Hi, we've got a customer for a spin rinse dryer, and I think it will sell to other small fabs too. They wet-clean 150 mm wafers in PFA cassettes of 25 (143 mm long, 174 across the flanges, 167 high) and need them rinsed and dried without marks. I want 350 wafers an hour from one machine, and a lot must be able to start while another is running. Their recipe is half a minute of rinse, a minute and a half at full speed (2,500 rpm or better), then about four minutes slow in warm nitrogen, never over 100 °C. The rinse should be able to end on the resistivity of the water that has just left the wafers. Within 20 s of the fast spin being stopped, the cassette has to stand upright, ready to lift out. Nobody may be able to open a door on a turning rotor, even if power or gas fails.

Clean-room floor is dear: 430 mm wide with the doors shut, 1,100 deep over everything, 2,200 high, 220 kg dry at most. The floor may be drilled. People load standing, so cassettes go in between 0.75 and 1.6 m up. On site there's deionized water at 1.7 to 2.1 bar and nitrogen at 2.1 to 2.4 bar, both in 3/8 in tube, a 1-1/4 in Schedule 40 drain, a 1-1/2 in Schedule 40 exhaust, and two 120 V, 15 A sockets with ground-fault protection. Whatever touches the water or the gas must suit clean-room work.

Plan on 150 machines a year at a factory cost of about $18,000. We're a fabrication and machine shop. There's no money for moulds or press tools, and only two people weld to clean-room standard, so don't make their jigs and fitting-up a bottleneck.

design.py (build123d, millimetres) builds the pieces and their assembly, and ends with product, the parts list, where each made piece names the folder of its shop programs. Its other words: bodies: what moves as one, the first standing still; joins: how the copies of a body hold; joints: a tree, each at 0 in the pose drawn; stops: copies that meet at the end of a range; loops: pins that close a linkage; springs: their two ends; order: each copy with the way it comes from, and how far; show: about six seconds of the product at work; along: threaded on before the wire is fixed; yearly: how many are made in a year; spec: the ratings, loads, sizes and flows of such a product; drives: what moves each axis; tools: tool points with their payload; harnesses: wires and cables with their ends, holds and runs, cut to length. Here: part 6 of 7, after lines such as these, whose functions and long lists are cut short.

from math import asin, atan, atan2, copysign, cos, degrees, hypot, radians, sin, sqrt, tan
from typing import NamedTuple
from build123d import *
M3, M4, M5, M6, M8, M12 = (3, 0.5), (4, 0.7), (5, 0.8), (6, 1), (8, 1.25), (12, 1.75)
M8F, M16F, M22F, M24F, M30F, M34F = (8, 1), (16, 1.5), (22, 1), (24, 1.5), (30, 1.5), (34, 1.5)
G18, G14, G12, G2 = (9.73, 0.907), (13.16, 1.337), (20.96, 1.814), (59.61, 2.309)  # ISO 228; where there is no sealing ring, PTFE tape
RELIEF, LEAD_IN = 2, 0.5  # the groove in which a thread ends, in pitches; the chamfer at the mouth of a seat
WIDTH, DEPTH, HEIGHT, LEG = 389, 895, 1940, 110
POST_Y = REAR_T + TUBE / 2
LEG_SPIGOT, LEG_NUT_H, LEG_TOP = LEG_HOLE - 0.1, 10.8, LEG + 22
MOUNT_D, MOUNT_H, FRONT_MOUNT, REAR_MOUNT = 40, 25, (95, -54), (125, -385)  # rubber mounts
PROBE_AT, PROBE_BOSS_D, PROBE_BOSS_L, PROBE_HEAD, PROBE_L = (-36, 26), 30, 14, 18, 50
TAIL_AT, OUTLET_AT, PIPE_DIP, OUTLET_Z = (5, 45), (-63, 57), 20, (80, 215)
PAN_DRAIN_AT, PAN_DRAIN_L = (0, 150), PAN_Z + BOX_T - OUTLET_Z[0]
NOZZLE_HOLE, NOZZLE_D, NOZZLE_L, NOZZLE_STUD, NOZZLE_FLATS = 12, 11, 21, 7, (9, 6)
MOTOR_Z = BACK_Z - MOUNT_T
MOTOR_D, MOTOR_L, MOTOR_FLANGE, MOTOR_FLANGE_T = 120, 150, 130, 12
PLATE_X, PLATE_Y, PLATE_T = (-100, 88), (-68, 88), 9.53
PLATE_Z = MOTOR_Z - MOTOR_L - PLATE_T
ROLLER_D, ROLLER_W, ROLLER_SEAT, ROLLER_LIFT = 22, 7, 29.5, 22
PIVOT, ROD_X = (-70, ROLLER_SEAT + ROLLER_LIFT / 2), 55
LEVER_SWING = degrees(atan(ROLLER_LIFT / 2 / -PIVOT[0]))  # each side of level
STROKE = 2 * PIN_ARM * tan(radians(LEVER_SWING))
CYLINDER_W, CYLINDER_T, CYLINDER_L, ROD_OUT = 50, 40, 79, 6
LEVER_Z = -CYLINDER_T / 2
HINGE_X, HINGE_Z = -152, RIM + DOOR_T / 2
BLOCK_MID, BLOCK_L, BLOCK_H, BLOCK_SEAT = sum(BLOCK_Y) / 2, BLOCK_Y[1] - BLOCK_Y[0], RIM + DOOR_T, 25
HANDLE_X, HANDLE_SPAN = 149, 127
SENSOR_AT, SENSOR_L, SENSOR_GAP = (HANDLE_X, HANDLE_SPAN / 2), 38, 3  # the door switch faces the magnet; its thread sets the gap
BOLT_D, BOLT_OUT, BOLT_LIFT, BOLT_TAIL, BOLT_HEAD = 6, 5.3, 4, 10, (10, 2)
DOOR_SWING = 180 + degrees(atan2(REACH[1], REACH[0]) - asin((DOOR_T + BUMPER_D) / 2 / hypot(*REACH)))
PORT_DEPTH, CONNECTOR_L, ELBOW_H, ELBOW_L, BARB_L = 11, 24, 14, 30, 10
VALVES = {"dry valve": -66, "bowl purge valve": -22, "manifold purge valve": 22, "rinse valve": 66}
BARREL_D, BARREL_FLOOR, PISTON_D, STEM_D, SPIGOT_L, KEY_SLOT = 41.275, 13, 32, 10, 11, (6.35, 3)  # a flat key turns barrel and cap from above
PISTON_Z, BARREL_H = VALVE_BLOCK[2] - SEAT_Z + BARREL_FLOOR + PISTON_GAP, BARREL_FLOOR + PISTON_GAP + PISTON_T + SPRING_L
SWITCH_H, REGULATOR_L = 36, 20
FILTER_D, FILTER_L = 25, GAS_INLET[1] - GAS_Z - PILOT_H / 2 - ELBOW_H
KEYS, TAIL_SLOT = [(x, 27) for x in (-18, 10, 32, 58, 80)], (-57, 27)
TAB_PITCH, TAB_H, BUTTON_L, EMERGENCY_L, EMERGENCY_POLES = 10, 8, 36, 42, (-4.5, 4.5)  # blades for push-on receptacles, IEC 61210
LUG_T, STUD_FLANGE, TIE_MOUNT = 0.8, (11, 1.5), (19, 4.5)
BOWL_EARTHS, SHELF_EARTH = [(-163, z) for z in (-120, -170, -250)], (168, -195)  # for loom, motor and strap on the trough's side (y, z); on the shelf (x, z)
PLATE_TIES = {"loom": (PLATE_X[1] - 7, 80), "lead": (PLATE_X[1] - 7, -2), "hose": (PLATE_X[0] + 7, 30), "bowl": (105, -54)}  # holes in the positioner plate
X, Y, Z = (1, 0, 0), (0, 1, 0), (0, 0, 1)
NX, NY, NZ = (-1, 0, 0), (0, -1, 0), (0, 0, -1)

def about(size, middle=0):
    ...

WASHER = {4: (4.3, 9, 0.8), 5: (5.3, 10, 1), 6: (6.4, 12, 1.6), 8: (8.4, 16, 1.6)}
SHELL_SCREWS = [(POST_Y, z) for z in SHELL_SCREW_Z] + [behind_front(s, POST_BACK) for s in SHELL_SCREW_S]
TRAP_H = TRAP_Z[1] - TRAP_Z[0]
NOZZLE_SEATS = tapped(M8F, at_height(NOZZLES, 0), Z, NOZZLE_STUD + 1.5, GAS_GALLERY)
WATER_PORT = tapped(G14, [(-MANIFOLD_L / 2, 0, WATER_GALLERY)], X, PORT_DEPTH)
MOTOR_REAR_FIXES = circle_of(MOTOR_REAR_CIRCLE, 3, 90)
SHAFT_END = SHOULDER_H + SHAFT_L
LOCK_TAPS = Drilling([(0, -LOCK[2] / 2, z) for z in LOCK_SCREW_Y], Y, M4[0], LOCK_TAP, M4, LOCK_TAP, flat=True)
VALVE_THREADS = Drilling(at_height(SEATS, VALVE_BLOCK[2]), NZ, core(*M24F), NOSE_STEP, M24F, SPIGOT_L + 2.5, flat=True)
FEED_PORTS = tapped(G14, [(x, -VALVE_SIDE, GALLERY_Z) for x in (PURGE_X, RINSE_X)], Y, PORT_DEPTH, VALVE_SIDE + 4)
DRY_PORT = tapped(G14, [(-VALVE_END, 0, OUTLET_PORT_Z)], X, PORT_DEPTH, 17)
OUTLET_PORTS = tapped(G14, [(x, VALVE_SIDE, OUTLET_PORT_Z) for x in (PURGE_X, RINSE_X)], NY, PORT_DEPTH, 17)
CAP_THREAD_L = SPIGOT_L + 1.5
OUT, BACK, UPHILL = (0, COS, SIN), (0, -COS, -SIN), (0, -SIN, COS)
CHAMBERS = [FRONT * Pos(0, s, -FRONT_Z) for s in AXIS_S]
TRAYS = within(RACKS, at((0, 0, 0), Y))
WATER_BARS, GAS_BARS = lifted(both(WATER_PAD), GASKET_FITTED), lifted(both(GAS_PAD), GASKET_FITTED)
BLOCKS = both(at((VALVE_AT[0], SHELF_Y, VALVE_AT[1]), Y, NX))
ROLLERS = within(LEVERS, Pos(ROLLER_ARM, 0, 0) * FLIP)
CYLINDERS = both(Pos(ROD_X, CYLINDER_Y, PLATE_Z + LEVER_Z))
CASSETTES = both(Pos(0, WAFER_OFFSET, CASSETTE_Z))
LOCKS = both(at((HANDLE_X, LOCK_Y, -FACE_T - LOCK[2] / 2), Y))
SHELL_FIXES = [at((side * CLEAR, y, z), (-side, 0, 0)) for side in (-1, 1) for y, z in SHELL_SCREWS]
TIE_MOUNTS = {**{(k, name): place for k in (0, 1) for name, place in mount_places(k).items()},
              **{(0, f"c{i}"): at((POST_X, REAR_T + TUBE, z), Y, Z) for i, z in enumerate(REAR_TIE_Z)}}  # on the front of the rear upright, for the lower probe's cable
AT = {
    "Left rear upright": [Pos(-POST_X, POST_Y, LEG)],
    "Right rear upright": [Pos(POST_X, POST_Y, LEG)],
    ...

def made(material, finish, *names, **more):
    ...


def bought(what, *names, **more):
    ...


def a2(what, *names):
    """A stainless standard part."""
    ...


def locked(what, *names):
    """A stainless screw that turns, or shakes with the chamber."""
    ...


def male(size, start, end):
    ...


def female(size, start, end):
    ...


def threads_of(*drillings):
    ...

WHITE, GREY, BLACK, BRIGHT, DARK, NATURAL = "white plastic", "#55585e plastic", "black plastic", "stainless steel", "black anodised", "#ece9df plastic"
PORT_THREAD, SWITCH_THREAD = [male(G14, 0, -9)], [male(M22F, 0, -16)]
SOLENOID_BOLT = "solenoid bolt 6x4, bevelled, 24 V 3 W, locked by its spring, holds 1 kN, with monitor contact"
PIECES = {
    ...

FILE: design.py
    **made("aluminium 6061-T6", DARK, "Chamber base", "Motor mount", "Positioner plate", "Tach block", "Bolt cover"),
    **made("aluminium 5052-H32", DARK, "Bezel"),
    **made("aluminium 5052-H32", "black paint", "Gas panel", "Cam guard", "Switch guard", "Pilot guard"),
    **made("aluminium 5052-H32", "aluminium", "Controller tray", "Controller cover"),
    **made("PVDF", NATURAL, "Water manifold", threads=threads_of(NOZZLE_SEATS, WATER_PORT)),
    **made("PVDF", NATURAL, "Water nozzle", "Gas nozzle", threads=[male(M8F, RELIEF, NOZZLE_STUD)]),
    **made("PVDF", NATURAL, "Valve block", threads=threads_of(VALVE_THREADS, FEED_PORTS, DRY_PORT, OUTLET_PORTS)),
    **made("PVDF", NATURAL, "Valve plug", "Swirl disc"),
    **made("PVDF", NATURAL, "Valve barrel", threads=[male(M24F, 0, -SPIGOT_L), female(M34F, BARREL_H, BARREL_H - CAP_THREAD_L)]),
    **made("PVDF", NATURAL, "Valve cap", threads=[male(M34F, 0, -SPIGOT_L)]),
    **made("PTFE", WHITE, "Valve poppet", "Rod sleeve"),
    **made("acetal (POM)", WHITE, "Upper hinge block"),
    **made("acetal (POM)", WHITE, "Lower hinge block", threads=[female(M8, (HINGE_X, BLOCK_L / 2, HINGE_Z), (HINGE_X, 0, HINGE_Z))]),
    **made("acetal (POM)", BLACK, "Filter stay"),
    **made("PC", "clear", "Window"),
    **made("acrylic", "#7a1016 plastic", "Display lens"),
    **made("silicone", "white rubber", "Manifold gasket"),
    **made("rubber EPDM", "black rubber", "Exhaust gasket"),
    **made("FR4", "green plastic", "Tach board", "Display board", "Logic board", "Relay board"),
    **made("PP", WHITE, "Screen grip"), **made("stainless steel 304", BRIGHT, "Shell bush", "Panel bush", "Skid"), **made("stainless steel 316L", "polished stainless steel", "Side bar"),
    **a2("ISO4762 M4x8", "Gas guard screw"), **a2("ISO4762 M5x10", "Shell screw", "Pilot manifold screw"), **a2("ISO4762 M5x12", "Gas panel screw"),
    **a2("ISO4762 M5x16", "Trap screw", "Pan screw"), **a2("ISO4762 M5x45", "Stay screw"), **a2("ISO4762 M5x70", "Valve screw"), **a2("ISO4762 M6x16", "Panel screw"),
    **a2("ISO10642 M3x8", "Bezel screw", "Rack screw"), **a2("ISO4017 M5x12", "Drain screw"), **a2("ISO2338 6x16", "Clevis pin"),
    **a2("ISO7045 M3x6", "Cover screw", "Display screw", "Board screw", "Bar screw"), **a2("ISO7045 M3x25", "Fan screw"),
    **locked("ISO4762 M4x12", "Counterweight screw"), **locked("ISO4762 M4x30", "Tach block screw"), **locked("ISO4762 M4x35", "Water manifold screw"), **locked("ISO4762 M4x45", "Gas manifold screw"),
    **locked("ISO4762 M5x10", "Guard screw"), **locked("ISO4762 M5x16", "Positioner screw"), **locked("ISO4762 M5x25", "Window screw", "Handle screw"), **locked("ISO4762 M5x30", "Hinge screw"),
    **locked("ISO4762 M5x50", "Cylinder screw"), **locked("ISO4762 M6x35", "Post screw"), **locked("ISO4017 M8x25", "Mount screw"), **locked("ISO4762 M8x30", "Motor screw"), **locked("ISO10642 M8x30", "Base screw"),
    **locked("ISO10642 M4x8", "Bolt cover screw"), **locked("ISO10642 M5x12", "Hinge foot screw"),
    **locked("ISO10642 M4x10", "Lock screw"), **locked("ISO10642 M5x16", "Faceplate screw"), **locked("ISO7045 M3x6", "Disc screw", "Tach board screw"), **locked("ISO4026 M5x8", "Cam set screw"), **locked("ROD M5x45", "Handle stud"),
    **a2("ISO4762 M8x20", "Roller screw"), **a2("ISO4032 M3", "Fan nut"), **a2("ISO4032 M4", "Tray earth nut", "Bezel earth nut", "Panel earth nut"), **a2("ISO4032 M5", "Earth nut"),
    **a2("ISO7040 M8", "Mount nut", "Stud nut"), **a2("ISO4032 M12", "Leg nut"), **a2("ISO4035 M8", "Hinge jam nut", "Roller nut"), **a2("ISO4035 M8x1", "Door switch nut"),
    **a2("ISO7089 M4", "Manifold washer"), **a2("ISO7089 M5", "Drain washer", "Trap washer", "Pan washer", "Valve washer"), **a2("ISO7089 M8", "Stud washer", "Roller washer"),
    **bought("large washer ISO 7093 M6", "Post washer", material="stainless steel 304", finish=BRIGHT, grams=2.8),
    **bought("large washer ISO 7093 M5", "Window washer", material="stainless steel 304", finish=BRIGHT, grams=1.5),
    **bought("heavy washer DIN 7349 M8", "Mount washer", material="stainless steel 304", finish=BRIGHT, grams=9.2),
    **bought("pair of wedge-locking washers M6", "Rotor washer", material="stainless steel 316", finish=BRIGHT, grams=0.9),
    **bought("ISO4762 M6x16", "Rotor bolt", material="stainless steel 316", finish=BRIGHT), **bought("ISO4017 M8x25 with locking patch", "Shaft screw", material="stainless steel 316", finish=BRIGHT),
    **bought("ISO10642 M6x20 with locking patch", "Rod screw", material="stainless steel 316", finish=BRIGHT),
    **bought("ISO4762 M6x20 with locking patch", "Ring screw", material="stainless steel 316", finish=BRIGHT),
    **bought("bonded washer M8, 316 with FKM lip", "Screw seal", material="stainless steel 316", finish=BRIGHT, grams=1),
    **bought("bonded washer M16, 316 with FKM lip", "Heater seal", material="stainless steel 316", finish=BRIGHT, grams=2),
    **bought("push-in bumper strip, half-round 10, 210 long", "Door bumper", material="rubber EPDM", finish="white rubber", grams=14),
    **bought("INSERT M5x6", "Shell insert"), **bought("INSERT M5x8", "Window insert", "Hinge insert", "Valve insert"), **bought("CLINCH M3", "Cover nut", "Bezel nut"),
    **bought("CLINCH M3", "Rack nut", material="stainless steel 17-4PH", finish=BRIGHT),  # the precipitation-hardened kind, for stainless sheet
    **bought("STANDOFF M3x16", "Display standoff"), **bought("STANDOFF M3x8", "Board standoff"), **bought("STANDOFF M3x25", "Bar standoff"), **bought("STUD M4x12", "Tray earth stud", "Bezel earth stud", "Panel earth stud"),
    **bought("toothed lock washer DIN 6798 A M4", "Tray earth washer", "Bezel earth washer", "Panel earth washer", material="stainless steel 304", finish=BRIGHT, grams=0.12),
    **bought("toothed lock washer DIN 6798 A M5", "Earth washer", material="stainless steel 304", finish=BRIGHT, grams=0.23),
    **bought("BEARING 608", "Roller inner ring", "Roller outer ring"), **bought("MAGNET 6x3", "Door magnet"),
    **{name: {"bought": f"ORING {size}", "material": "rubber FKM"} for name, size in (("Housing O-ring", "72x3"), ("Hub O-ring", "33x2"), ("Hinge O-ring", "5.5x1.5"), ("Stud O-ring", "5x1"),
                                                                                     ("Pilot O-ring", "17x1.5"), ("Barrel O-ring", "29x2"), ("Nose O-ring", "17x1.5"), ("Stem O-ring", "7.3x1.5"),
                                                                                     ("Upper stem O-ring", "7.3x1.5"), ("Piston O-ring", "28.5x2"))},
    **bought("flush rivet nut M6", "Rivet nut M6", material="stainless steel 304", finish=BRIGHT, grams=3, threads=[female(M6, 0, -14)]),
    **bought("flush rivet nut M5", "Rivet nut M5", "Stay nut", material="stainless steel 304", finish=BRIGHT, grams=2, threads=[female(M5, 0, -12)]),
    **bought("weld stud M8x38", "Bowl stud", material="stainless steel 316", finish=BRIGHT, grams=13, threads=[male(M8, 0, 38)]),
    **bought("parallel key DIN 6885 A 8x7x16", "Shaft key", material="stainless steel 316", finish=BRIGHT, grams=6),
    **bought("levelling foot M12x120 A2-70, pad 40x8 with anchor lug, for 4 kN of uplift", "Levelling leg", material="stainless steel 304", finish=BRIGHT, grams=285, threads=[male(M12, 21, LEG_TOP)]),
    **bought("vibration mount 40x25, M8 stud and M8 socket", "Rubber mount", material="rubber NR", finish="black rubber", grams=85, threads=[male(M8, 0, -16), female(M8, MOUNT_H, MOUNT_H - 10)]),
    **bought("knurled knob 40 with stud M6x16", "Knob", material="PA6", finish=GREY, grams=24, threads=[male(M6, 0, -16)]),
    **bought("resistivity cell G1/2, 0.01/cm, with Pt1000", "Resistivity probe", material="titanium grade 2", finish=GREY, grams=90, threads=[male(G12, 0, -13), female((12, 1), PROBE_HEAD, 10)]),
    **bought("M12 plug, 4 pins", "Probe plug", material="brass C360", finish="nickel", grams=25, threads=[male((12, 1), 0, -7)]),
    **bought("PVDF connector G1/4 to 3/8 in tube, with sealing ring", "Water inlet", material="PVDF", finish=GREY, grams=12, threads=PORT_THREAD),
    **bought("PFA connector G1/4 to 3/8 in tube, with sealing ring", "Inlet connector", "Water connector", "Valve connector", "Gas connector", material="PFA", finish=NATURAL, grams=14, threads=PORT_THREAD),
    **bought("adjustable PFA elbow G1/4 to 3/8 in tube, with sealing ring", "Purge elbow", "Gas elbow", "Valve elbow", material="PFA", finish=NATURAL, grams=22, threads=PORT_THREAD),
    **bought("adjustable 316 elbow G1/4 to 3/8 in tube, with sealing ring", "Gas inlet", material="stainless steel 316", finish=BRIGHT, grams=80, threads=PORT_THREAD),
    **bought("barb M5 to 4 mm tube, with sealing ring", "Cylinder barb", "Hinge barb", "Valve barb", "Pilot barb", material="stainless steel 316", finish=BRIGHT, grams=3, threads=[male(M5, 0, -4)]),
    **bought("press-in check valve 8x14, PVDF with FKM seal, opens at 0.05 bar", "Check valve", material="PVDF", finish=NATURAL, grams=0.8),
    **bought("316 blanking screw DIN 908 G1/8 with FKM sealing ring", "Pilot plug", material="stainless steel 316", finish=BRIGHT, grams=7, threads=[male(G18, 0, -8)]),
    **bought("miniature relieving regulator M5 with reverse flow, set to 1 bar", "Seal regulator", material="brass C360", finish="nickel", grams=40,
             threads=[male(M5, 0, -4), female(M5, REGULATOR_L, REGULATOR_L - 6)]),
    **bought("grommet 9 in 12, for 3 mm sheet", "Panel grommet", material="rubber EPDM", finish="black rubber", grams=0.6),
    **bought("grommet 13 in 16, for 3/8 in plate", "Plate grommet", material="rubber EPDM", finish="black rubber", grams=1.3),
    **bought("self-adhesive cable tie mount 19x19, heat-stabilised", "Tie mount", material="PA6", finish=NATURAL, grams=1),
    **bought("flanged earthing weld stud M5x10", "Earth stud", material="stainless steel 316", finish=BRIGHT, grams=2.6, threads=[male(M5, STUD_FLANGE[1], STUD_FLANGE[1] + 10)]),
    **bought("fan 40x40x20, 24 V 1.5 W", "Fan", material="PBT-GF30 V0", finish=BLACK, grams=28),
    **bought("slotted optical switch ITR9608, gap 5", "Light fork", material="PC", finish=BLACK, grams=0.7),
    **bought("pipe grommet 41 in 49", "Hose grommet", material="rubber EPDM", finish="black rubber", grams=7),
    **bought("pipe grommet 33.4 in 37", "Down pipe grommet", material="rubber EPDM", finish="black rubber", grams=3),
    **bought("pipe grommet 42.2 in 45.8", "Tail pipe grommet", material="rubber EPDM", finish="black rubber", grams=4),
    **bought("PVC bulkhead fitting, 1-1/2 in socket", "Exhaust fitting", material="PVC", finish=GREY, grams=360, threads=[male(G2, 0, -26)]),
    **bought("PP back nut G2", "Exhaust nut", material="PP", finish=WHITE, grams=21, threads=[female(G2, 0, 11)]),
    **bought("silicone hose 1-1/4 in bore, 515 long", "Lower drain hose", material="silicone", finish="clear", grams=330),
    **bought("silicone hose 1-1/4 in bore, 435 long", "Upper drain hose", material="silicone", finish="clear", grams=280),
    **bought("worm-drive hose clamp 32-50", "Hose clamp", material="stainless steel 304", finish=BRIGHT, grams=25),
    **bought("screw-in cartridge heater 12.7x152, 120 V 375 W, with thermal fuse and sealed socket", "Gas heater", material="stainless steel 316", finish=BRIGHT, grams=140, threads=[male(M16F, 0, -10)]),
    **bought("pressure switch G1/8, 316 with FKM diaphragm, to 125 C, closes at 0.55 bar, 120 V 5 A, with sealed socket", "Heater switch", material="stainless steel 316", finish=BRIGHT, grams=90, threads=[male(G18, 0, -7)]),
    **bought("disc thermostat on a stud M4, opens at 90 C, 120 V 10 A, with sealed socket", "Gas thermostat", material="stainless steel 304", finish=BRIGHT, grams=14, threads=[male(M4, 0, -6)]),
    **bought("screw-in thermistor NTC 10k, G1/8, to 150 C, with M8 socket", "Gas thermistor", material="stainless steel 316", finish=BRIGHT, grams=16, threads=[male(G18, 0, -7)]),
    **bought("silicone blanket heater 152x197, 120 V 290 W, with a sensor hole, and thermostat, thermal fuse and leads moulded in", "Blanket heater", material="silicone", finish="#b5482a rubber", grams=85),
    **bought("surface thermistor NTC 10k in a silicone button, to 150 C", "Bowl thermistor", material="silicone", finish="#b5482a rubber", grams=0.4),
    **bought("brushless motor 375 W 3000 rpm, flange 130, double shaft on 6206 and 6203 bearings", "Motor case", material="aluminium 6061-T6", finish="black paint", grams=7000,
             threads=[female(M5, (x, y, -MOTOR_L), (x, y, 10 - MOTOR_L)) for x, y in MOTOR_REAR_FIXES]),
    **bought("brushless motor 375 W 3000 rpm, flange 130, double shaft on 6206 and 6203 bearings", "Motor shaft", material="stainless steel 420", finish=BRIGHT, grams=1050,
             threads=[female(M8, SHAFT_END, SHAFT_END - 19)]),
    **bought("FKM shaft seal 40x55x7", "Bowl seal", material="rubber FKM", finish="black rubber", grams=14),
    **bought("ferrofluid exclusion seal 40x60x10", "Ferrofluid seal", material="stainless steel 430", finish=BRIGHT, grams=105),
    **bought("spring-return air cylinder 25x40", "Cylinder body", material="aluminium 6063-T6", finish="aluminium", grams=260, threads=[female(M5, (0, CYLINDER_L, 0), (0, CYLINDER_L - 6, 0))]),
    **bought("spring-return air cylinder 25x40", "Cylinder rod", material="stainless steel 304", finish=BRIGHT, grams=50, threads=[female(M6, (0, -ROD_OUT, 0), (0, 12 - ROD_OUT, 0))]),
    **bought("inflatable FKM seal 262x283x12, wall 1, 70 Shore A, with beaded foot and stem", "Door seal", material="rubber FKM", finish="white rubber", grams=76),
    **bought("bow handle 10x127, M5", "Handle", material="stainless steel 304", finish=BRIGHT, grams=110, threads=[female(M5, (0, y, 0), (0, y, 12)) for y in about(HANDLE_SPAN)]),
    **bought("reed switch M8x1, 24 V 0.5 A", "Door switch", material="stainless steel 304", finish=BRIGHT, grams=10, threads=[male(M8F, 0, SENSOR_L)]),
    **bought(SOLENOID_BOLT, "Door lock", material="stainless steel 430", finish=BRIGHT, grams=85, threads=threads_of(LOCK_TAPS)),
    **bought(SOLENOID_BOLT, "Lock bolt", material="stainless steel 430", finish=BRIGHT, grams=17),
    **bought("push button 22 mm, black, 1 NC, 24 V", "Stop button", material="PA6", finish=BLACK, grams=30, threads=SWITCH_THREAD),
    **bought("push button 22 mm, green, 1 NO, 24 V", "Start button", material="PA6", finish="#0d7a58 plastic", grams=30, threads=SWITCH_THREAD),
    **bought("emergency-off button 22 mm, twist to reset, 2 NC, 24 V 3 A", "Emergency button", material="PA6", finish="#c0281e plastic", grams=55, threads=SWITCH_THREAD),
    **bought("guard for 40 mm mushroom button", "Emergency guard", material="PA6", finish="yellow plastic", grams=8),
    **bought("key switch 22 mm, 24 V", "Key switch", material="zinc", finish="chrome", grams=60, threads=SWITCH_THREAD),
    **bought("panel buzzer 22 mm, 24 V 0.5 W", "Buzzer", material="PA6", finish=BLACK, grams=20, threads=SWITCH_THREAD),
    **bought("lock nut M22x1", "Button nut", "Emergency nut", "Control nut", material="PA6", finish=BLACK, grams=1, threads=[female(M22F, 0, 4)]),
    **bought("3-way solenoid pilot valve 24 V 0.7 W, M5 stud", "Pilot valve", material="brass C360", finish=BLACK, grams=60, threads=[male(M5, 0, -4)]),
    **bought("pressure switch G1/8, 0.3 to 2 bar, 120 V 5 A", "Pressure switch", material="PA6", finish=BLACK, grams=55, threads=[male(G18, 0, -7)]),
    **bought("pressure gauge 40, 0 to 4 bar, G1/8", "Pressure gauge", material="stainless steel 304", finish=BRIGHT, grams=70, threads=[male(G18, 0, -7)]),
    **bought("in-line gas filter 0.2 um, G1/4", "Gas filter", material="PP", finish=GREY, grams=70, threads=PORT_THREAD + [female(G14, FILTER_L, FILTER_L - PORT_DEPTH)]),
    **bought("membrane keypad, 5 keys", "Keypad", material="PET", finish=BLACK, grams=16),
    **bought("rocker switch with thermal circuit breaker, 125 V 15 A", "Rocker breaker", material="PA6 V0", finish="#0d7a58 plastic", grams=15),
    **bought("open-frame supply 120 V to 5 V 3 A and 24 V 1 A", "Power supply", material="FR4", finish=GREY, grams=170),
    **bought("brushless motor drive 120 V 5 A with braking and standstill output", "Motor drive", material="FR4", finish=GREY, grams=420),
    **bought("circular panel socket, 37 places, M30", "Chamber socket", material="PA6", finish=BLACK, grams=30, threads=[male(M30F, 0, -14)]),
    **bought("lock nut M30x1.5", "Socket nut", material="PA6", finish=BLACK, grams=2, threads=[female(M30F, 0, 4)]),
    **bought("GLAND M16", "Cord gland"), **bought("STANDOFF M3x6", "Terminal standoff"), **a2("ISO7045 M3x8", "Terminal screw"),
    **bought("terminal block, 3 ways, 300 V 30 A", "Mains terminal", material="PA6 V0", finish=GREY, grams=25),
    **bought("M12 panel socket, 4 pins, A-coded, M16", "Probe socket", material="brass C360", finish="nickel", grams=16, threads=[male(M16F, 0, -8)]),
    **bought("M12 panel socket, 4 pins, B-coded, M16", "Panel socket", material="brass C360", finish="nickel", grams=16, threads=[male(M16F, 0, -8)]),
    **bought("cable tie 3.6x250", "Crossed plug tie", "Plug tie", material="PA6", finish=NATURAL, grams=1, flexible=True),
    **bought("mains plug NEMA 5-15P, 125 V 15 A", "Mains plug", material="PVC", finish=BLACK, grams=60),
    **bought("lock nut M16x1.5", "Gland nut", "Probe socket nut", "Panel socket nut", material="PA6", finish=BLACK, grams=1, threads=[female(M16F, 0, 4)]),
    **bought("PFA cassette for 25 wafers of 150 mm", "Cassette", material="PFA", finish="#dfe8ee plastic", grams=750, prop=True),
    **bought("silicon wafer 150 mm", "Wafer", material="silicon", finish="#5d6677 paint", grams=27, prop=True),
}

# ================================================================ bodies and joins
LEVELS = ("lower", "upper")


def each(name, k=None):
    """The copies of a piece: all, or those of chamber k."""
    count = len(AT[name])
    return [f"{name}-{i + 1}" for i in (range(count) if k is None else range(k * count // 2, (k + 1) * count // 2))]


def every(names, k=None):
    return [copy for name in names for copy in each(name, k)]


def one(name, k=None):
    return each(name, k)[0]


def mounts_of(k):
    """Chamber k's tie mounts by their names."""
    return {name: copy for (level, name), copy in zip(TIE_MOUNTS, each("Tie mount")) if level == k}


def place_of(copy):
    name, _, number = copy.rpartition("-")
    return AT[name][int(number) - 1]


def spot(place, *xyz):
    return list((place * Pos(*(xyz or (0, 0, 0)))).position)


def way_of(place, way=Z):
    return [round(v, 6) for v in (place * Pos(*way)).position - place.position]


def joined(kind, firsts, seconds):
    return [[a, b, kind] for a in firsts for b in seconds]


def paired(kind, firsts, seconds):
    return [[a, b, kind] for a, b in zip(firsts, seconds)]


SPINNING = ("Motor shaft", "Shaft spacer", "Shaft key", "Drive plate", "Hub O-ring", "Shaft cap", "Screw seal", "Shaft screw", "Rotor plate", "Rotor ring", "Cassette guide", "Side bar",
            "Retaining rod", "Rod sleeve", "Rod screw", "Ring screw", "Stop pin", "Rotor washer", "Rotor bolt", "Cam", "Cam set screw", "Counterweight", "Counterweight screw", "Tach disc", "Disc screw")
MOVING = {"rotor": SPINNING, "cassette": ("Cassette", "Wafer"),
          "door": ("Door", "Window", "Window insert", "Door seal", "Window washer", "Window screw", "Door plug", "Handle", "Handle screw", "Handle stud", "Striker", "Door magnet"),
          "lever": ("Lever", "Lever bush", "Roller washer", "Roller inner ring", "Roller screw", "Roller nut"), "roller": ("Roller outer ring",),
          "positioner": ("Cylinder rod", "Clevis", "Clevis pin"), "bolt": ("Lock bolt",)}
VALVE_LIST = [(f"{level} {valve}", 4 * k + i + 1) for k, level in enumerate(LEVELS) for i, valve in enumerate(VALVES)]
BODIES = {"frame": each("Left rear upright"),
          **{f"{level} {body}": every(names, k) for k, level in enumerate(LEVELS) for body, names in MOVING.items()},
          **{name: [f"Valve poppet-{n}", f"Stem O-ring-{n}", f"Upper stem O-ring-{n}", f"Piston O-ring-{n}"] for name, n in VALVE_LIST}}

REAR_POSTS, FRONT_POSTS = every(("Left rear upright", "Right rear upright")), every(("Left front upright", "Right front upright"))
RAILS = ("Base rail", "Lower shelf rail", "Upper shelf rail", "Lower deck rail", "Upper deck rail")

JOINS = [
    # frame: TIG
    *[j for rail in RAILS for posts in (REAR_POSTS, FRONT_POSTS) for j in paired("weld", each(rail), posts)],
    *joined("weld", ["Leg bar-1", "Cross bar-5"], REAR_POSTS), *joined("weld", ["Leg bar-2", "Cross bar-1", "Cross bar-3"], FRONT_POSTS),
    *joined("weld", ["Trap bar-1"], each("Base rail")),
    *joined("weld", ["Cross bar-2", "Shelf-1"], each("Lower shelf rail")), *joined("weld", ["Cross bar-4", "Shelf-2"], each("Upper shelf rail")),
    *joined("weld", ["Deck-1"], each("Lower deck rail")), *joined("weld", ["Deck-2"], each("Upper deck rail")),
    *paired("weld", each("Skid"), sorted(each("Shelf") * 2)),
    *paired("weld", each("Tube bridge"), each("Shelf")), *paired("weld", each("Box tab"), REAR_POSTS * 2), *paired("weld", each("Panel boss"), FRONT_POSTS[::-1] * 7),
    *paired("weld", each("Leg boss"), sorted(each("Leg bar") * 2)), *[j for rail in RAILS[2:] for j in paired("weld", ["Loom strip-1", "Lacing strip-1"], each(rail))],
    *paired("crimp", each("Rivet nut M6"), REAR_POSTS * 4), *paired("crimp", each("Rivet nut M5"), REAR_POSTS[:1] * 4 + ["Trap bar-1"] * 2 + each("Base rail") * 2 + sorted(each("Shelf") * 2)),
    # shell, trap, pan and pipes: hot gas
    *joined("weld", ["Top-1"], ["Left side-1", "Right side-1"]),
    *joined("weld", ["Trap floor-1", "Trap top-1"], every(("Trap face", "Trap back", "Trap end"))),
    *joined("weld", every(("Trap end", "Trap baffle")), ["Trap face-1", "Trap back-1"]), ["Trap baffle-1", "Trap top-1", "weld"],
    ["Exhaust nut-1", "Trap face-1", "weld"],  # before the trap is closed: the fitting is tightened, and its gasket changed, from outside
    *joined("weld", every(("Pan side", "Pan end", "Pan drain")), ["Pan floor-1"]), *joined("weld", each("Pan end"), each("Pan side")),
    *paired("weld", every(("Outlet pipe", "Tail pipe", "Down pipe", "Vent pipe")), every(("Trap floor", "Lower box floor", "Upper box floor", "Lower box lid"))),
    *paired("press", every(("Tail pipe grommet", "Down pipe grommet", "Hose grommet")), every(("Trap top", "Lower box top", "Lower box back", "Upper box back"))),
    *paired("press", each("Shell insert"), [side for side in ("Left side-1", "Right side-1") for _ in SHELL_SCREWS]),
    *paired("tie", every(("Crossed plug tie", "Plug tie")), each("Mains plug")), *joined("tie", every(("Crossed plug tie", "Plug tie")), ["Down pipe-1"]),
]


def chamber_joins(k):
    def join(kind, firsts, *seconds):
        return joined(kind, every(firsts, k), every(seconds, k))

    floor, back, top, lid, hose = (one(f"{LEVELS[k].title()} {part}") for part in ("box floor", "box back", "box top", "box lid", "drain hose"))
    ends, rails = every(("Box end", "Box probe end"), k), each(RAILS[2 + k])
    carriers = {"m": one("Motor mount", k), "b": one("Trough", k), "r": rails[0], "l": rails[1], "s": one("Shelf", k), "d": one("Deck", k),
                "p": one("Gas panel", k), "w": one("Controller tray", k), "n": one("Gas manifold", k), "u": FRONT_POSTS[0], "c": REAR_POSTS[1]}  # of the tie mounts
    return [
        # drain box: hot gas
        *joined("weld", [floor, back, top, *every(("Box face", "Weir"), k)], ends), *joined("weld", [back, *every(("Box face", "Weir"), k)], [floor]), [top, back, "weld"],
        *paired("weld", each("Screen ledge", k), ends), *join("weld", ["Probe boss"], "Box probe end"), *join("weld", ["Inlet block"], "Box end"),
        *join("weld", ["Screen grip"], "Screen"), *join("rests", ["Screen"], "Screen ledge"), *joined("rests", [lid], [*ends, one("Box face", k)]),
        [one("Hose clamp", k), hose, "clamp"], [hose, one("Drain stub", k), "press"],
        # bowl and rotor: TIG; the studs by drawn arc
        *join("weld", ["Faceplate", "Bowl back", "Trough", "Manifold pad", "Purge boss", "Sensor tab"], "Bowl wall"), *join("weld", ["Trough", "Drain stub", "Bowl stud"], "Bowl back"),
        *join("weld", ["Trough"], "Faceplate"), *join("weld", ["Gallery plug"], "Gas manifold"), *join("glue", ["Blanket heater", "Bowl thermistor"], "Bowl wall"),
        *join("weld", ["Cassette guide", "Side bar"], "Rotor plate", "Rotor ring"), *join("weld", ["Stop pin"], "Rotor plate"),
        # seals, bushes, pins, inserts and what the sheets carry; the plastic plugs by hot gas
        *paired("press", each("Rod sleeve", k), each("Retaining rod", k)), *join("press", ["Bowl seal", "Ferrofluid seal"], "Seal housing"),
        *paired("press", each("Swirl disc", k), each("Water nozzle", k)), *join("press", ["Lever bush"], "Lever"), *join("press", ["Clevis pin"], "Clevis"),
        *join("press", ["Upper hinge pin", "Hinge insert"], "Upper hinge block"), *join("press", ["Window insert"], "Window"), *join("press", ["Door bumper"], "Chamber panel"), *join("glue", ["Door magnet"], "Striker"),
        *join("press", ["Cover nut", "Bezel nut", "Board standoff", "Terminal standoff", "Bar standoff", "Tray earth stud"], "Controller tray"), *join("press", ["Rack nut"], "Deck"), *join("press", ["Display standoff", "Bezel earth stud"], "Bezel"),
        *join("glue", ["Keypad", "Display lens"], "Bezel"), *join("snap", ["Rocker breaker"], "Bezel"),
        *join("press", ["Valve insert", "Check valve"], "Valve block"), *join("weld", ["Valve plug"], "Valve block"), *join("weld", ["Door plug"], "Door"), *join("solder", ["Light fork"], "Tach board"),
        *join("crimp", ["Stay nut"], "Gas panel"), *join("press", ["Panel earth stud"], "Gas panel"),
        *paired("weld", each("Earth stud", k), each("Gas manifold", k) + each("Trough", k) * len(BOWL_EARTHS) + each("Shelf", k)),
        *[[copy, carriers[name[0]], "glue"] for name, copy in mounts_of(k).items()],
    ]


# ================================================================ axes
def chamber_joints(k):
    level, c = LEVELS[k], CHAMBERS[k]

    def joint(name, kind, parent, origin, axis, **more):
        return {"name": f"{level} {name}", "type": kind, "on": f"{level} {parent}" if parent else "frame", "moves": f"{level} {name}", "at": origin, "axis": way_of(c, axis), **more}

    return [
        joint("rotor", "hinge", None, spot(c, 0, 0, MOTOR_Z), Z),
        joint("bolt", "slide", None, spot(LOCKS[k]), Y, range=[0, BOLT_LIFT]),
        joint("door", "hinge", None, spot(c, HINGE_X, 0, HINGE_Z), NY, range=[0, DOOR_SWING], holds_by="hand", after={f"{level} bolt": BOLT_LIFT}),  # the leaning hinge keeps it shut, or wide open
        joint("cassette", "slide", "rotor", spot(CASSETTES[k]), Z, range=[0, 300], comes_out=True, after={f"{level} bolt": BOLT_LIFT, f"{level} door": 120}),
        joint("positioner", "slide", None, spot(CYLINDERS[k]), NY, range=[0, STROKE]),
        joint("lever", "hinge", None, spot(c, *PIVOT, PLATE_Z + LEVER_Z), NZ, range=[0, 2 * LEVER_SWING]),
        joint("roller", "hinge", "lever", spot(ROLLERS[k], 0, 0, WASHER[8][2] + ROLLER_W / 2), Z),
    ]


def chamber_stops(k):
    return [{"joint": f"{LEVELS[k]} {joint}", "at": value, "between": [one(a, k), one(b, k)]} for joint, value, a, b in (
        ("door", 0, "Door", "Bowl wall"), ("door", DOOR_SWING, "Door", "Door bumper"), ("cassette", 0, "Cassette", "Stop pin"),
        ("positioner", 0, "Cylinder rod", "Cylinder body"), ("positioner", STROKE, "Roller outer ring", "Cam"),
        ("bolt", 0, "Lock bolt", "Door lock"), ("bolt", BOLT_LIFT, "Lock bolt", "Door lock"))]


# Motor: 375 W at 3000 rpm, direct. Cylinder: 25 mm less its spring. Poppet: 32 mm less stem, spring and the rings' drag. Both are rated at 2.1 bar, and peak at 2.4.
DRIVES = [
    *[{"joint": f"{level} rotor", "by": every(("Motor case", "Motor shaft"), k), "rated": 1.2, "peak": 3.6, "speed": 2800 * 6, "brake": False} for k, level in enumerate(LEVELS)],
    *[{"joint": f"{level} positioner", "by": every(("Cylinder body", "Cylinder rod"), k), "rated": 80, "peak": 100, "speed": 100} for k, level in enumerate(LEVELS)],
    *[{"joint": name, "by": [f"Valve barrel-{n}", f"Valve poppet-{n}"], "rated": 57, "peak": 95, "speed": 30} for name, n in VALVE_LIST],
    *[{"joint": f"{level} bolt", "by": every(("Door lock", "Lock bolt"), k), "rated": 1, "peak": 3, "speed": 100} for k, level in enumerate(LEVELS)],  # the coil's pull less its spring
]


# ================================================================ order of assembly
def put(copies, way, travel, **more):
    return [{"put": copies, "from": list(way), "travel": travel, **more}]


def fit(name, k=None, travel=20, way=Z):
    """Steps that bring a piece's copies in, each along the given way of its own."""
    steps = {}
    for copy in each(name, k):
        steps.setdefault(tuple(way_of(place_of(copy), way)), []).append(copy)
    return [step for direction, copies in steps.items() for step in put(copies, direction, travel)]


def tie_mounts(k, letters, *onward):
    """Those whose names start with these letters; onward are further moves of the way out."""
    return [{"put": [copy], "path": [way_of(place_of(copy), (0, 0, 5 if onward else 40)), *[way_of(CHAMBERS[k], move) for move in onward]]}
            for name, copy in mounts_of(k).items() if name[0] in letters]


def earth_nuts(k, studs):
    """The washers and nuts over the lugs on that slice of chamber k's studs."""
    return [step for name in ("Earth washer", "Earth nut") for copy in each(name, k)[studs] for step in put([copy], way_of(place_of(copy)), 20)]


def group(name, first, steps, way, travel, **more):
    return [{"group": name, "steps": [{"put": first if isinstance(first, list) else [first]}, *steps]}, *put([f"@{name}"], way, travel, **more)]


def frame_steps():
    return [
        {"put": ["Left rear upright-1"]}, *put([f"{rail}-1" for rail in RAILS], NX, 60), *put(["Left front upright-1"], NX, 60),
        *put(every(("Leg bar", "Trap bar", "Cross bar")), X, 60), *put(every(("Shelf", "Deck")), X, 400),
        *put(["Right rear upright-1"], X, 60), *put([f"{rail}-2" for rail in RAILS], X, 60), *put(["Right front upright-1"], X, 60),
        *fit("Skid", None, 20, Y), *fit("Tube bridge"), *fit("Box tab", None, 30, X), *fit("Lacing strip", None, 40, NZ), *fit("Loom strip", None, 40), *fit("Leg boss", None, 35, NZ), *fit("Panel boss"),
        *fit("Rivet nut M6"), *fit("Rivet nut M5"), *fit("Rack nut", None, 5), *fit("Leg nut", None, 20, NZ), *fit("Levelling leg", None, 45, NZ),
        *put([each("Earth stud", k)[-1] for k in (0, 1)], UPHILL, 20), *fit("Rubber mount"), *fit("Mount nut"),
        *[step for k in (0, 1) for step in tie_mounts(k, "rl", (0, -50, 0), (0, 0, 580)) + tie_mounts(k, "suc") + tie_mounts(k, "d", (60, 0, 0))],
    ]


def trap_steps():
    return [*group("trap", "Trap floor-1", [
        *fit("Outlet pipe", None, 100), *group("trap's face", "Trap face-1", fit("Exhaust nut"), Z, 30), *fit("Trap baffle", None, 30, X), *fit("Trap back", None, TRAP_H, Y), *fit("Trap top"),
        *put(["Trap end-1"], NX, 30), *put(["Trap end-2"], X, 30), *fit("Exhaust gasket"), *fit("Exhaust fitting", None, 40), *fit("Tail pipe grommet")], Z, 70), *fit("Trap washer"), *fit("Trap screw")]


def pan_steps():
    return [{"group": "drip pan", "steps": [{"put": ["Pan floor-1"]}, *fit("Pan drain", None, 20, NZ), *fit("Pan side", None, 20, Y), *fit("Pan end", None, 50, Y)]},
            {"put": ["@drip pan"], "path": [[0, 0, PAN_DRAIN_L], [WIDTH, 0, 0]]},
            *[{"put": each(name)[i::2], "path": [[0, 0, 20], [side, 0, 0]]} for name in ("Pan washer", "Pan screw") for i, side in enumerate((-40, 40))]]


def box_steps(k):
    level = LEVELS[k].title()
    return [*group(f"{LEVELS[k]} drain box", f"{level} box floor-1", [
        *fit(("Tail pipe", "Down pipe")[k], None, 20, NZ), *fit("Box end", k, 30, Y), *fit("Box probe end", k, 30, Y), *fit("Probe boss", k), *fit("Weir", k, 200, Y), *fit("Screen ledge", k, 70, NY),
        *fit("Box face", k), *fit(f"{level} box back", None, 20, NZ), *fit(f"{level} box top"), *fit("Inlet block", k, 20, NX),
        *fit("Hose grommet", k), *group(f"{LEVELS[k]} screen", one("Screen", k), fit("Screen grip", k, 20, Y), Z, 140), *([] if k else fit("Down pipe grommet"))], Z, PIPE_DIP + 10),
        *fit("Drain washer", k), *fit("Drain screw", k), *fit("Water inlet", k), *fit("Inlet connector", k)]


def valve_steps(k):
    numbers, down = [n for _, n in VALVE_LIST[4 * k:4 * k + 4]], way_of(BLOCKS[k], NZ)
    barrels = [step for n in numbers for step in group(f"barrel {n}", f"Valve barrel-{n}", put([f"Nose O-ring-{n}"], down, 10), UPHILL, 30)]
    poppets = [step for n in numbers for step in group(
        f"poppet {n}", f"Valve poppet-{n}", put([f"Upper stem O-ring-{n}"], down, 50) + put([f"Stem O-ring-{n}"], down, 30) + put([f"Piston O-ring-{n}"], UPHILL, 25), UPHILL, 85)]
    return [*group(f"{LEVELS[k]} valves", one("Valve block", k), [
        *fit("Check valve", k, 60), *fit("Valve plug", k), *fit("Valve insert", k), *fit("Valve elbow", k), *fit("Valve connector", k), *fit("Valve barb", k), *fit("Barrel O-ring", k),
        *barrels, *poppets, *fit("Valve spring", k, 30), *fit("Valve cap", k)], UPHILL, 60), *fit("Valve washer", k, 60), *fit("Valve screw", k, 75)]


def gas_steps(k):
    sheet = group(f"{LEVELS[k]} gas panel's sheet", one("Gas panel", k), fit("Stay nut", k) + fit("Panel earth stud", k, 15, NZ) + fit("Panel earth washer", k), Y, 100)
    return [*group(f"{LEVELS[k]} gas panel", one("Pilot manifold", k), [
        *[step for name in ("Pilot plug", "Seal regulator", "Pilot barb", "Gas connector", "Stud O-ring", "Pilot O-ring", "Pilot valve", "Pressure gauge", "Gas filter", "Pressure switch") for step in fit(name, k)],
        *fit("Filter stay", k, 50), *fit("Gas inlet", k), *sheet, *fit("Pilot manifold screw", k), *fit("Stay screw", k, 50), *fit("Panel grommet", k), *tie_mounts(k, "p")], NY, 150), *fit("Gas panel screw", k)]


def chamber_steps(k):
    level = LEVELS[k]
    bowl = [*fit("Manifold pad", k), *fit("Purge boss", k), *fit("Trough", k, 40, NY), *fit("Bowl back", k, 20, NZ), *fit("Drain stub", k), *fit("Bowl stud", k), *put(each("Earth stud", k)[1:-1], NX, 20),
            *fit("Faceplate", k, 30), *fit("Sensor tab", k, 20, X), *fit("Blanket heater", k, 30, X), *fit("Bowl thermistor", k, 30, X), *fit("Purge elbow", k), *fit("Manifold gasket", k)]
    nozzles = [step for nozzle, disc in zip(each("Water nozzle", k), each("Swirl disc", k))
               for step in group(f"{nozzle} with its disc", nozzle, put([disc], way_of(WATER_BARS[k]), 10), way_of(WATER_BARS[k], NZ), 20)]
    manifolds = [
        *group(f"{level} water manifold", one("Water manifold", k), nozzles + fit("Water connector", k), way_of(WATER_BARS[k]), 30),
        *fit("Manifold washer", k), *fit("Water manifold screw", k, 40),
        *group(f"{level} gas manifold", one("Gas manifold", k), [
            *fit("Gallery plug", k), *put([one("Earth stud", k)], way_of(GAS_BARS[k]), 20), *fit("Gas nozzle", k, 20, NZ), *fit("Heater seal", k), *fit("Gas heater", k, 170), *fit("Gas elbow", k),
            *fit("Heater switch", k), *fit("Gas thermostat", k), *fit("Gas thermistor", k, 25), *tie_mounts(k, "n")], way_of(GAS_BARS[k]), 30),
        *fit("Gas manifold screw", k, 50)]
    drive = [
        *group(f"{level} seal set", one("Seal housing", k), [*fit("Ferrofluid seal", k, 20, NZ), *fit("Housing O-ring", k)], BACK, 50),
        *fit("Motor mount", k, 80, NZ), *tie_mounts(k, "mb"), *fit("Stud washer", k), *fit("Stud nut", k), *fit("Chamber base", k), *fit("Base screw", k, 35), *fit("Faceplate screw", k),
        *put(every(("Motor case", "Motor shaft"), k), BACK, 70), *fit("Motor screw", k, 35),
        *fit("Bowl seal", k, 330), *fit("Shaft spacer", k, 330), *fit("Shaft key", k, 20, X), *put(each("Hub O-ring", k)[:1], OUT, 300), *fit("Drive plate", k, 300),
        *put(each("Hub O-ring", k)[1:], OUT, 300), *fit("Shaft cap", k, 300), *fit("Screw seal", k, 300), *fit("Shaft screw", k, 300)]
    rods = [step for bar, sleeve in zip(each("Retaining rod", k), each("Rod sleeve", k)) for step in group(f"{bar} with its sleeve", bar, put([sleeve], OUT, 180), UPHILL, 70)]
    rotor = [*group(f"{level} rotor", one("Rotor plate", k), [*fit("Stop pin", k), *fit("Cassette guide", k), *fit("Side bar", k), *fit("Rotor ring", k), *rods, *fit("Rod screw", k, 25), *fit("Ring screw", k, 25)], OUT, 300),
             *fit("Rotor washer", k, 300), *fit("Rotor bolt", k, 300)]
    positioner = [
        *fit("Positioner plate", k, 60, NZ), *fit("Positioner screw", k), *fit("Plate grommet", k, 20, NZ),
        *group(f"{level} cam", one("Cam", k), fit("Tach disc", k) + fit("Disc screw", k), BACK, 45), *fit("Cam set screw", k),
        *group(f"{level} tachometer", one("Tach block", k), fit("Tach board", k) + fit("Light fork", k) + fit("Tach board screw", k), way_of(CHAMBERS[k], NY), 30), *fit("Tach block screw", k, 35),
        *fit("Lever post", k),
        *group(f"{level} lever with its cylinder", one("Lever", k), [
            *fit("Lever bush", k), *fit("Clevis", k, 30), *fit("Clevis pin", k),  # pressed in a vee block, with a shim between the clevis's ear and the lever
            *fit("Roller washer", k), *put(every(("Roller inner ring", "Roller outer ring"), k), BACK, 20), *fit("Roller screw", k, 25), *fit("Roller nut", k),
            *put(every(("Cylinder body", "Cylinder rod"), k), UPHILL, 20), *fit("Cylinder barb", k)], BACK, 60),
        *fit("Post washer", k), *fit("Post screw", k, 40), *fit("Cylinder screw", k, 55), *fit("Counterweight", k, 20, NZ), *fit("Counterweight screw", k),
        *fit("Guard post", k), *fit("Cam guard", k, 70, NZ), *fit("Guard screw", k)]
    rest = [*fit("Door switch", k, 35), *fit("Door switch nut", k), *put(every(("Door lock", "Lock bolt"), k), NX, 40), *fit("Lock screw", k),
            *fit("Bolt cover", k, 30), *fit("Bolt cover screw", k),
            *fit("Stop button", k, 45), *fit("Start button", k, 45), *fit("Button nut", k, 40),
            *fit(f"{level.title()} drain hose", None, 50), *fit("Hose clamp", k, 520), *earth_nuts(k, slice(-2))]
    return [*group(f"{level} chamber", one("Bowl wall", k), bowl + manifolds + drive + rotor + positioner + rest, OUT, 860), *fit("Mount washer", k), *fit("Mount screw", k, 30)]

def controller_steps(k):
    bezel = group(f"{LEVELS[k]} bezel", one("Bezel", k), [*fit("Display standoff", k, 20, NZ), *fit("Bezel earth stud", k, 15, NZ), *fit("Bezel earth washer", k),
                                                          *fit("Display lens", k), *fit("Display board", k, 20, NZ), *fit("Display screw", k)], OUT, 40)
    return [*group(f"{LEVELS[k]} controller", one("Controller tray", k), [
        *fit("Cover nut", k), *fit("Bezel nut", k), *fit("Board standoff", k, 20, NZ), *fit("Chamber socket", k), *fit("Socket nut", k), *fit("Cord gland", k), *fit("Gland nut", k),
        *fit("Probe socket", k), *fit("Probe socket nut", k), *fit("Panel socket", k), *fit("Panel socket nut", k), *fit("Terminal standoff", k, 10, NZ),
        *fit("Bar standoff", k, 30, NZ), *fit("Tray earth stud", k, 15, NZ), *fit("Fan", k), *fit("Fan screw", k, 30), *fit("Fan nut", k),
        {"put": [one("Relay board", k)], "path": [way_of(TRAYS[k], move) for move in ((0, 0, 4), (12, 0, 0), (0, 0, 90))]},
        *[step for name in ("Logic board", "Power supply", "Motor drive") for step in fit(name, k, 90)], *fit("Board screw", k), *fit("Mains terminal", k, 50, NX), *fit("Terminal screw", k, 40),
        *fit("Lacing bar", k), *fit("Bar screw", k), *tie_mounts(k, "w"),
        *bezel, *fit("Bezel screw", k), *fit("Keypad", k), *fit("Rocker breaker", k, 25),
        *fit("Tray earth washer", k), *fit("Tray earth nut", k),
        {"put": [one("Bezel earth nut", k)], "path": [way_of(TRAYS[k], move) for move in ((0, 30, 0), (-35, 0, 0), (0, 0, 90))]},
        *fit("Controller cover", k, 30), *fit("Cover screw", k)], OUT, 380), *fit("Rack screw", k)]


def door_steps(k):
    level = LEVELS[k]
    pin = group(f"{level} hinge pin", one("Upper hinge pin", k), fit("Hinge O-ring", k), way_of(CHAMBERS[k], NY), 20)
    return [*group(f"{level} door", one("Door", k), [
        *fit("Door plug", k), *group(f"{level} window", one("Window", k), fit("Window insert", k) + fit("Door seal", k), BACK, 30), *fit("Window washer", k), *fit("Window screw", k, 35),
        *fit("Handle", k), *fit("Handle screw", k, 35), *fit("Handle stud", k, 50), *fit("Striker", k, 40), *fit("Door magnet", k),
        *group(f"{level} upper hinge", one("Upper hinge block", k), [*pin, *fit("Hinge insert", k), *fit("Hinge barb", k), *put(each("Hinge foot screw", k)[:1], OUT, 20)], UPHILL, 35),  # the foot screws are turned home with the door open
        *group(f"{level} lower hinge", one("Lower hinge block", k), fit("Lower hinge pin", k, 25) + fit("Hinge jam nut", k, 30) + put(each("Hinge foot screw", k)[1:], OUT, 20), way_of(CHAMBERS[k], NY), 35)], OUT, 60,
        aside={one("Lock bolt", k): way_of(LOCKS[k], (0, 0, BOLT_LIFT))}), *fit("Hinge screw", k, 45)]


def front_steps(k):
    return group(f"{LEVELS[k]} panel", one("Chamber panel", k), [*fit("Door bumper", k), *fit("Emergency guard", k), *fit("Emergency button", k, 70), *fit("Emergency nut", k, 45)], OUT, 60)


ORDER = [
    *frame_steps(), *trap_steps(), *pan_steps(),
    *[step for steps in (valve_steps, gas_steps, box_steps, chamber_steps) for k in (0, 1) for step in steps(k)],
    *[step for k in (0, 1) for step in earth_nuts(k, slice(-2, None))], *fit("Panel earth nut", None, 10), *fit("Switch guard", None, 35), *fit("Pilot guard"), *fit("Gas guard screw"),
    *group("shell", "Top-1", [*fit("Left side", None, 20, NZ), *fit("Right side"), *fit("Shell insert")], Z, HEIGHT - LEG),
    *[{"put": [copy], "path": [way_of(place, (0, 0, 38)), [0, 120 if place.position.Y > POST_Y + 1 else -120, 0]]} for name in ("Shell bush", "Shell screw") for copy, place in zip(each(name), SHELL_FIXES)],
    *controller_steps(0), *controller_steps(1), *fit("Kick panel"), *front_steps(0), *front_steps(1),
    *group("control panel", "Control panel-1", [*fit("Key switch", None, 45), *fit("Buzzer", None, 45), *fit("Control nut", None, 40)], OUT, 60), *fit("Panel bush"), *fit("Panel screw", None, 25),
    *[step for k in (0, 1) for step in group(f"{LEVELS[k]} load", one("Cassette", k), fit("Wafer", k, 160, Y), OUT, 300) + door_steps(k)],
    *fit("Resistivity probe", None, 80), *fit("Lower rear panel", None, 90), *fit("Upper rear panel", None, 90), *fit("Knob"),
    *fit("Probe plug", None, 10), *group("vented lid", "Lower box lid-1", fit("Vent pipe"), Z, 20), *fit("Upper box lid"),
    *put(each("Mains plug"), NY, 60), {"put": every(("Crossed plug tie", "Plug tie")), "in_place": "tied"},
]


# ================================================================ hoses and cables
# Each chamber has its own supply: 120 V, 15 A, from a wall socket with ground-fault protection, through its cord, mains terminal and rocker breaker to the relay board.
#   power supply 40 W: 1 A fuse. All else lies behind the main relay, whose coil is fed through a contact of each of the two emergency-off buttons (SAFE).
#   motor 375 W, 5 A while it speeds up and 3 A at speed: 8 A fuse, motor drive; its commands return through the door switch and the lock's monitor contact
#   gas heater 375 W, 3.1 A: relay, 4 A fuse, and the 0.55 bar switch and 90 C thermostat on its manifold, all on sealed plugs
#   A thermistor in the gas works that relay between 75 and 82 C; over 95 C, or with either thermistor open, the main relay drops.
#   blankets 2 x 290 W, 4.8 A: relay, 6.3 A fuse, their thermostats; a thermistor holds the bowl at 82 C. They rest while the motor speeds up, so the cord carries 11.4 A at most.
#   24 V, 1 A: six pilots, door lock, buzzer, fan and relay coils, on the relay board; all pilots but the door seal's hang on SAFE
#   5 V, 3 A: logic, display and tachometer boards; start, stop, key, door and 1.4 bar switches close the logic board's inputs to ground
#   The lock's bolt is drawn only while the tachometer shows rest and the live drive reports standstill from the motor's Hall sensors; after an emergency-off it stays thrown.
#   The chamber loom leaves by the 37-pin socket. Motor and Hall sensors have a screened cable each in it, with the screen on earth and on HALL_0V.
#   The bowl loom stays on the chamber, which comes out once its two plug pairs, the tachometer's and the motor's plug are parted.
#   Key switch and buzzer, and the probe, have an M12 socket each.
#   Earth: cord, tray, bezel, loom, gas panel, motor, bowl and gas manifold; a strap across the rubber mounts bonds the frame.
# A plug's pins carry these nets in turn; a word after a slash tells the branches of one net apart.
PILOT_NETS = ("DRY", "BOWL_PURGE", "MANIFOLD_PURGE", "RINSE", "POSITIONER", "DOOR_SEAL")
PHASES, HALLS = ("U", "V", "W"), ("HALL_5V", "HALL_0V", "HALL_A", "HALL_B", "HALL_C")
INPUTS, PROBE_NETS, PANEL_NETS = ("TACH", "START", "STOP", "DOOR", "PRESSURE", "KEY"), ("CELL_A", "CELL_B", "PT1000", "GND/probe"), ("KEY", "GND/key", "BUZZER", "+24V/buzzer")
# The socket's rows: earth and empty places part the mains from the signals, and SAFE lies far from +24V.
SOCKET_ROWS = ((*PHASES, None), (None, "GAS_HEAT", "BOWL_HEAT", "N/heaters", None), (None, None, "PE", None, None, "GAS_TEMP"),
               ("+24V", *PILOT_NETS), ("UNLOCK", *INPUTS[:-1]), HALLS, ("+5V", "GND", "BOWL_TEMP", "SAFE"))
SOCKET_NETS = sum(SOCKET_ROWS, ())
SOCKET_POWER, SOCKET_SIGNALS = SOCKET_NETS[:SOCKET_NETS.index("GAS_TEMP")], SOCKET_NETS[SOCKET_NETS.index("GAS_TEMP"):]
BOWL_PAIRS = {"heaters": ("Deutsch 4", ("GAS_HEAT", "BOWL_HEAT", "N/heaters", "PE")), "signals": ("Micro-Fit 2x4", ("GND", "BOWL_TEMP", "GAS_TEMP", "START", "STOP", "DOOR", None, "UNLOCK"))}
LINK_NETS = (("LOWER_OFF", "SAFE", "UPPER_OFF", "SAFE/other"), ("LOWER_OFF", "SAFE/other", "UPPER_OFF", "SAFE"))  # each loom's loop through the other's button
COMMANDS = ("GND", *[f"DO_{name}" for name in (*PILOT_NETS, "BUZZER", "MAIN", "GAS", "BOWL")], "SAFE_SENSE", "DO_UNLOCK", "GND")
HEADERS = {
    "Tach board": {"J1": ("+5V", "TACH", "GND")},
    "Display board": {"J1": ("+5V", "MOSI", "SCK", "LOAD", "GND")},
    "Logic board": {"J1": ("+5V_IN", "GND/logic"), "J2": ("+5V", "GND", "GAS_TEMP", "BOWL_TEMP", *INPUTS, "GND/key"), "J3": ("SPEED", "RUN", "BRAKE_OFF", "DRIVE_COM", "AT_REST", "DRIVE_5V"),
                    "J4": PROBE_NETS, "J5": COMMANDS, "J6": ("+5V", "MOSI", "SCK", "LOAD", "GND"), "J7": ("GND", *[f"KEY_{i + 1}" for i in range(len(KEYS))])},
    "Relay board": {"J1": ("L_ON", "L_SUPPLY", "L_DRIVE", "GAS_HEAT", "BOWL_HEAT", "N", "N/supply", "N/drive", "N/heaters"), "J2": ("+24V_IN", "GND/relays"), "J3": COMMANDS,
                    "J4": (*PILOT_NETS, "BUZZER", "+24V/buzzer", "+24V", "+24V/fan", "GND/fan", "UNLOCK", None, "SAFE")},
}
WIRES = {  # size, colour and amps; other nets are white signal wires
    "L": ("AWG14 black", 11.5), "L_ON": ("AWG14 black", 11.5), "N": ("AWG14 white", 11.5), "PE/cord": ("AWG14 green-yellow", 0), **dict.fromkeys(("PE", "PE/motor", "PE/manifold"), ("AWG16 green-yellow", 0)),
    "L_SUPPLY": ("AWG16 black", 0.5), "N/supply": ("AWG16 white", 0.5), "L_DRIVE": ("AWG16 black", 5), "N/drive": ("AWG16 white", 5),
    **dict.fromkeys(("GAS_HEAT", "GAS_PROVED", "GAS_COOL"), ("AWG16 PTFE red", 3.1)), "BOWL_HEAT": ("AWG16 PTFE black", 4.8), "N/heaters": ("AWG16 PTFE white", 7.9),
    **{net: (f"AWG18 {colour}", 5) for net, colour in zip(PHASES, ("brown", "black", "grey"))},
    **dict.fromkeys(("BOWL_TEMP/hot", "GND/hot"), ("AWG24 PTFE white", 0.01)),
    **dict.fromkeys(("+5V_IN", "+5V", "HALL_5V"), ("AWG22 red", 0.4)), **dict.fromkeys(("+24V_IN", "+24V", "+24V/buzzer", "+24V/fan", *LINK_NETS[0]), ("AWG22 orange", 0.45)),
    **dict.fromkeys(("GND", "GND/logic", "GND/relays", "GND/key", "GND/fan", "HALL_0V"), ("AWG22 blue", 0.4)), **dict.fromkeys((*PILOT_NETS, "BUZZER"), ("AWG22 violet", 0.03)), "UNLOCK": ("AWG22 violet", 0.13),
}


def end(copy, by, length, way=Z, height=0, **more):
    place = place_of(copy) * Pos(0, 0, height)
    return {"on": copy, "by": by, "at": spot(place, *Vector(way) * length), "out": way_of(place, way), **more}


def connector(copy):
    return end(copy, "fitting", CONNECTOR_L)


def elbow(copy):
    return end(copy, "fitting", ELBOW_L, X, ELBOW_H)


def barb(copy):
    return end(copy, "fitting", BARB_L)


def socket(copy, by, xyz, out=Z, row=X, **more):
    """An end at a point of its piece."""
    place = place_of(copy)
    return {"on": copy, "by": by, "at": spot(place, *xyz), "out": way_of(place, out), "row": way_of(place, row), **more}


def spades(copy, width, xyz, out=Z):
    return socket(copy, f"spade {width}", xyz, out, Y, pitch=TAB_PITCH)


def lug(stud, d, out, height=STUD_FLANGE[1]):
    return {**socket(stud, f"ring M{d}", (0, 0, height), row=Z), "out": list(out)}


def header(board, k, ref, **more):
    return {"board": one(board, k), "ref": ref, **more}, HEADERS[board][ref]


def tie(copy, frame, xyz, along):
    return {"tie": copy, "at": spot(frame, *xyz), "along": way_of(frame, along)}


def on_plate(k, name, d):
    """A tie through a hole of the positioner plate, round a bundle of this diameter on its face."""
    x, y = PLATE_TIES[name]
    return tie(one("Positioner plate", k), CHAMBERS[k], (x + copysign(4, x), y, PLATE_Z + PLATE_T + d / 2 + 0.1), Y)


def mounted(k, **bundles):
    """Ties on the named tie mounts, round bundles of these diameters."""
    copies = mounts_of(k)
    return {name: tie(copies[name], place_of(copies[name]), (0, 0, TIE_MOUNT[1] + d / 2 + 0.1), X) for name, d in bundles.items()}


def branches(frame, *rows, **more):
    """Runs from rows of start, end, free length, and the points of the frame that they are led by."""
    return [{"via": [start, length, *[spot(frame, *p) if isinstance(p, tuple) else p for p in points], last], **more} for start, last, length, *points in rows]


def links(pins):
    """A net's wires: each from its splice, if it has one, or else from end to end."""
    splices = [pin for pin in pins if pin[0] == "splice"]
    return [(splices[0], pin) for pin in pins if pin not in splices] if splices else zip(pins, pins[1:])


def harness(k, name, after, ends, holds, ways, screened=()):
    """Ends come with the nets of their pins. A screened cable (kind, d, nets, colours, amps) takes the place of its nets' wires."""
    pins, cables = {}, []
    for key, (_, nets) in ends.items():
        for pin, net in enumerate(nets, 1):
            pins.setdefault(net, []).append((key, str(pin)))
    for kind, d, nets, colours, amps in screened:
        (first, _), (last, _) = pins[nets[0]]
        cables.append({"kind": kind, "d": d, "from": first, "to": last, "cores": [[net, *[pin for _, pin in pins.pop(net)], colour, amps] for net, colour in zip(nets, colours)]})
    return {"name": f"{LEVELS[k].title()} {name}", "after": after, "ends": {key: plug for key, (plug, _) in ends.items()}, "holds": holds, "runs": ways, "cables": cables,
            "wires": [[net.partition("/")[0], ".".join(a), ".".join(b), *WIRES.get(net, ("AWG22 white", 0.01))] for net, chain in pins.items() if net for a, b in links(chain)]}


def cores(nets, colours, amps):
    return [[net.partition("/")[0], str(pin), str(pin), colour, 0 if net == "PE" else amps] for pin, (net, colour) in enumerate(zip(nets, colours), 1)]


def runs(name, route, dressed=(), **more):
    """The runs from end a to end b, by the route's points and holds; LENGTHS has their free lengths, and dressed names those that are bent by hand."""
    out, start, points = [], "a", []
    for item in [*route, "b"]:
        if isinstance(item, str):
            out.append({"via": [start, LENGTHS[name][len(out)], *points, item], "dressed": start in dressed, **more})
            start, points = item, []
        else:
            points.append(list(item))
    return out


def line(name, kind, d, first, route, last, holds=None, after=None, dressed=(), **more):
    """One hose or cable."""
    return {"name": name, "ends": {"a": first, "b": last}, "holds": holds or {}, "runs": runs(name, route, dressed),
            "cables": [{"kind": kind, "d": d, "from": "a", "to": "b", **more}], **({"after": after} if after else {})}
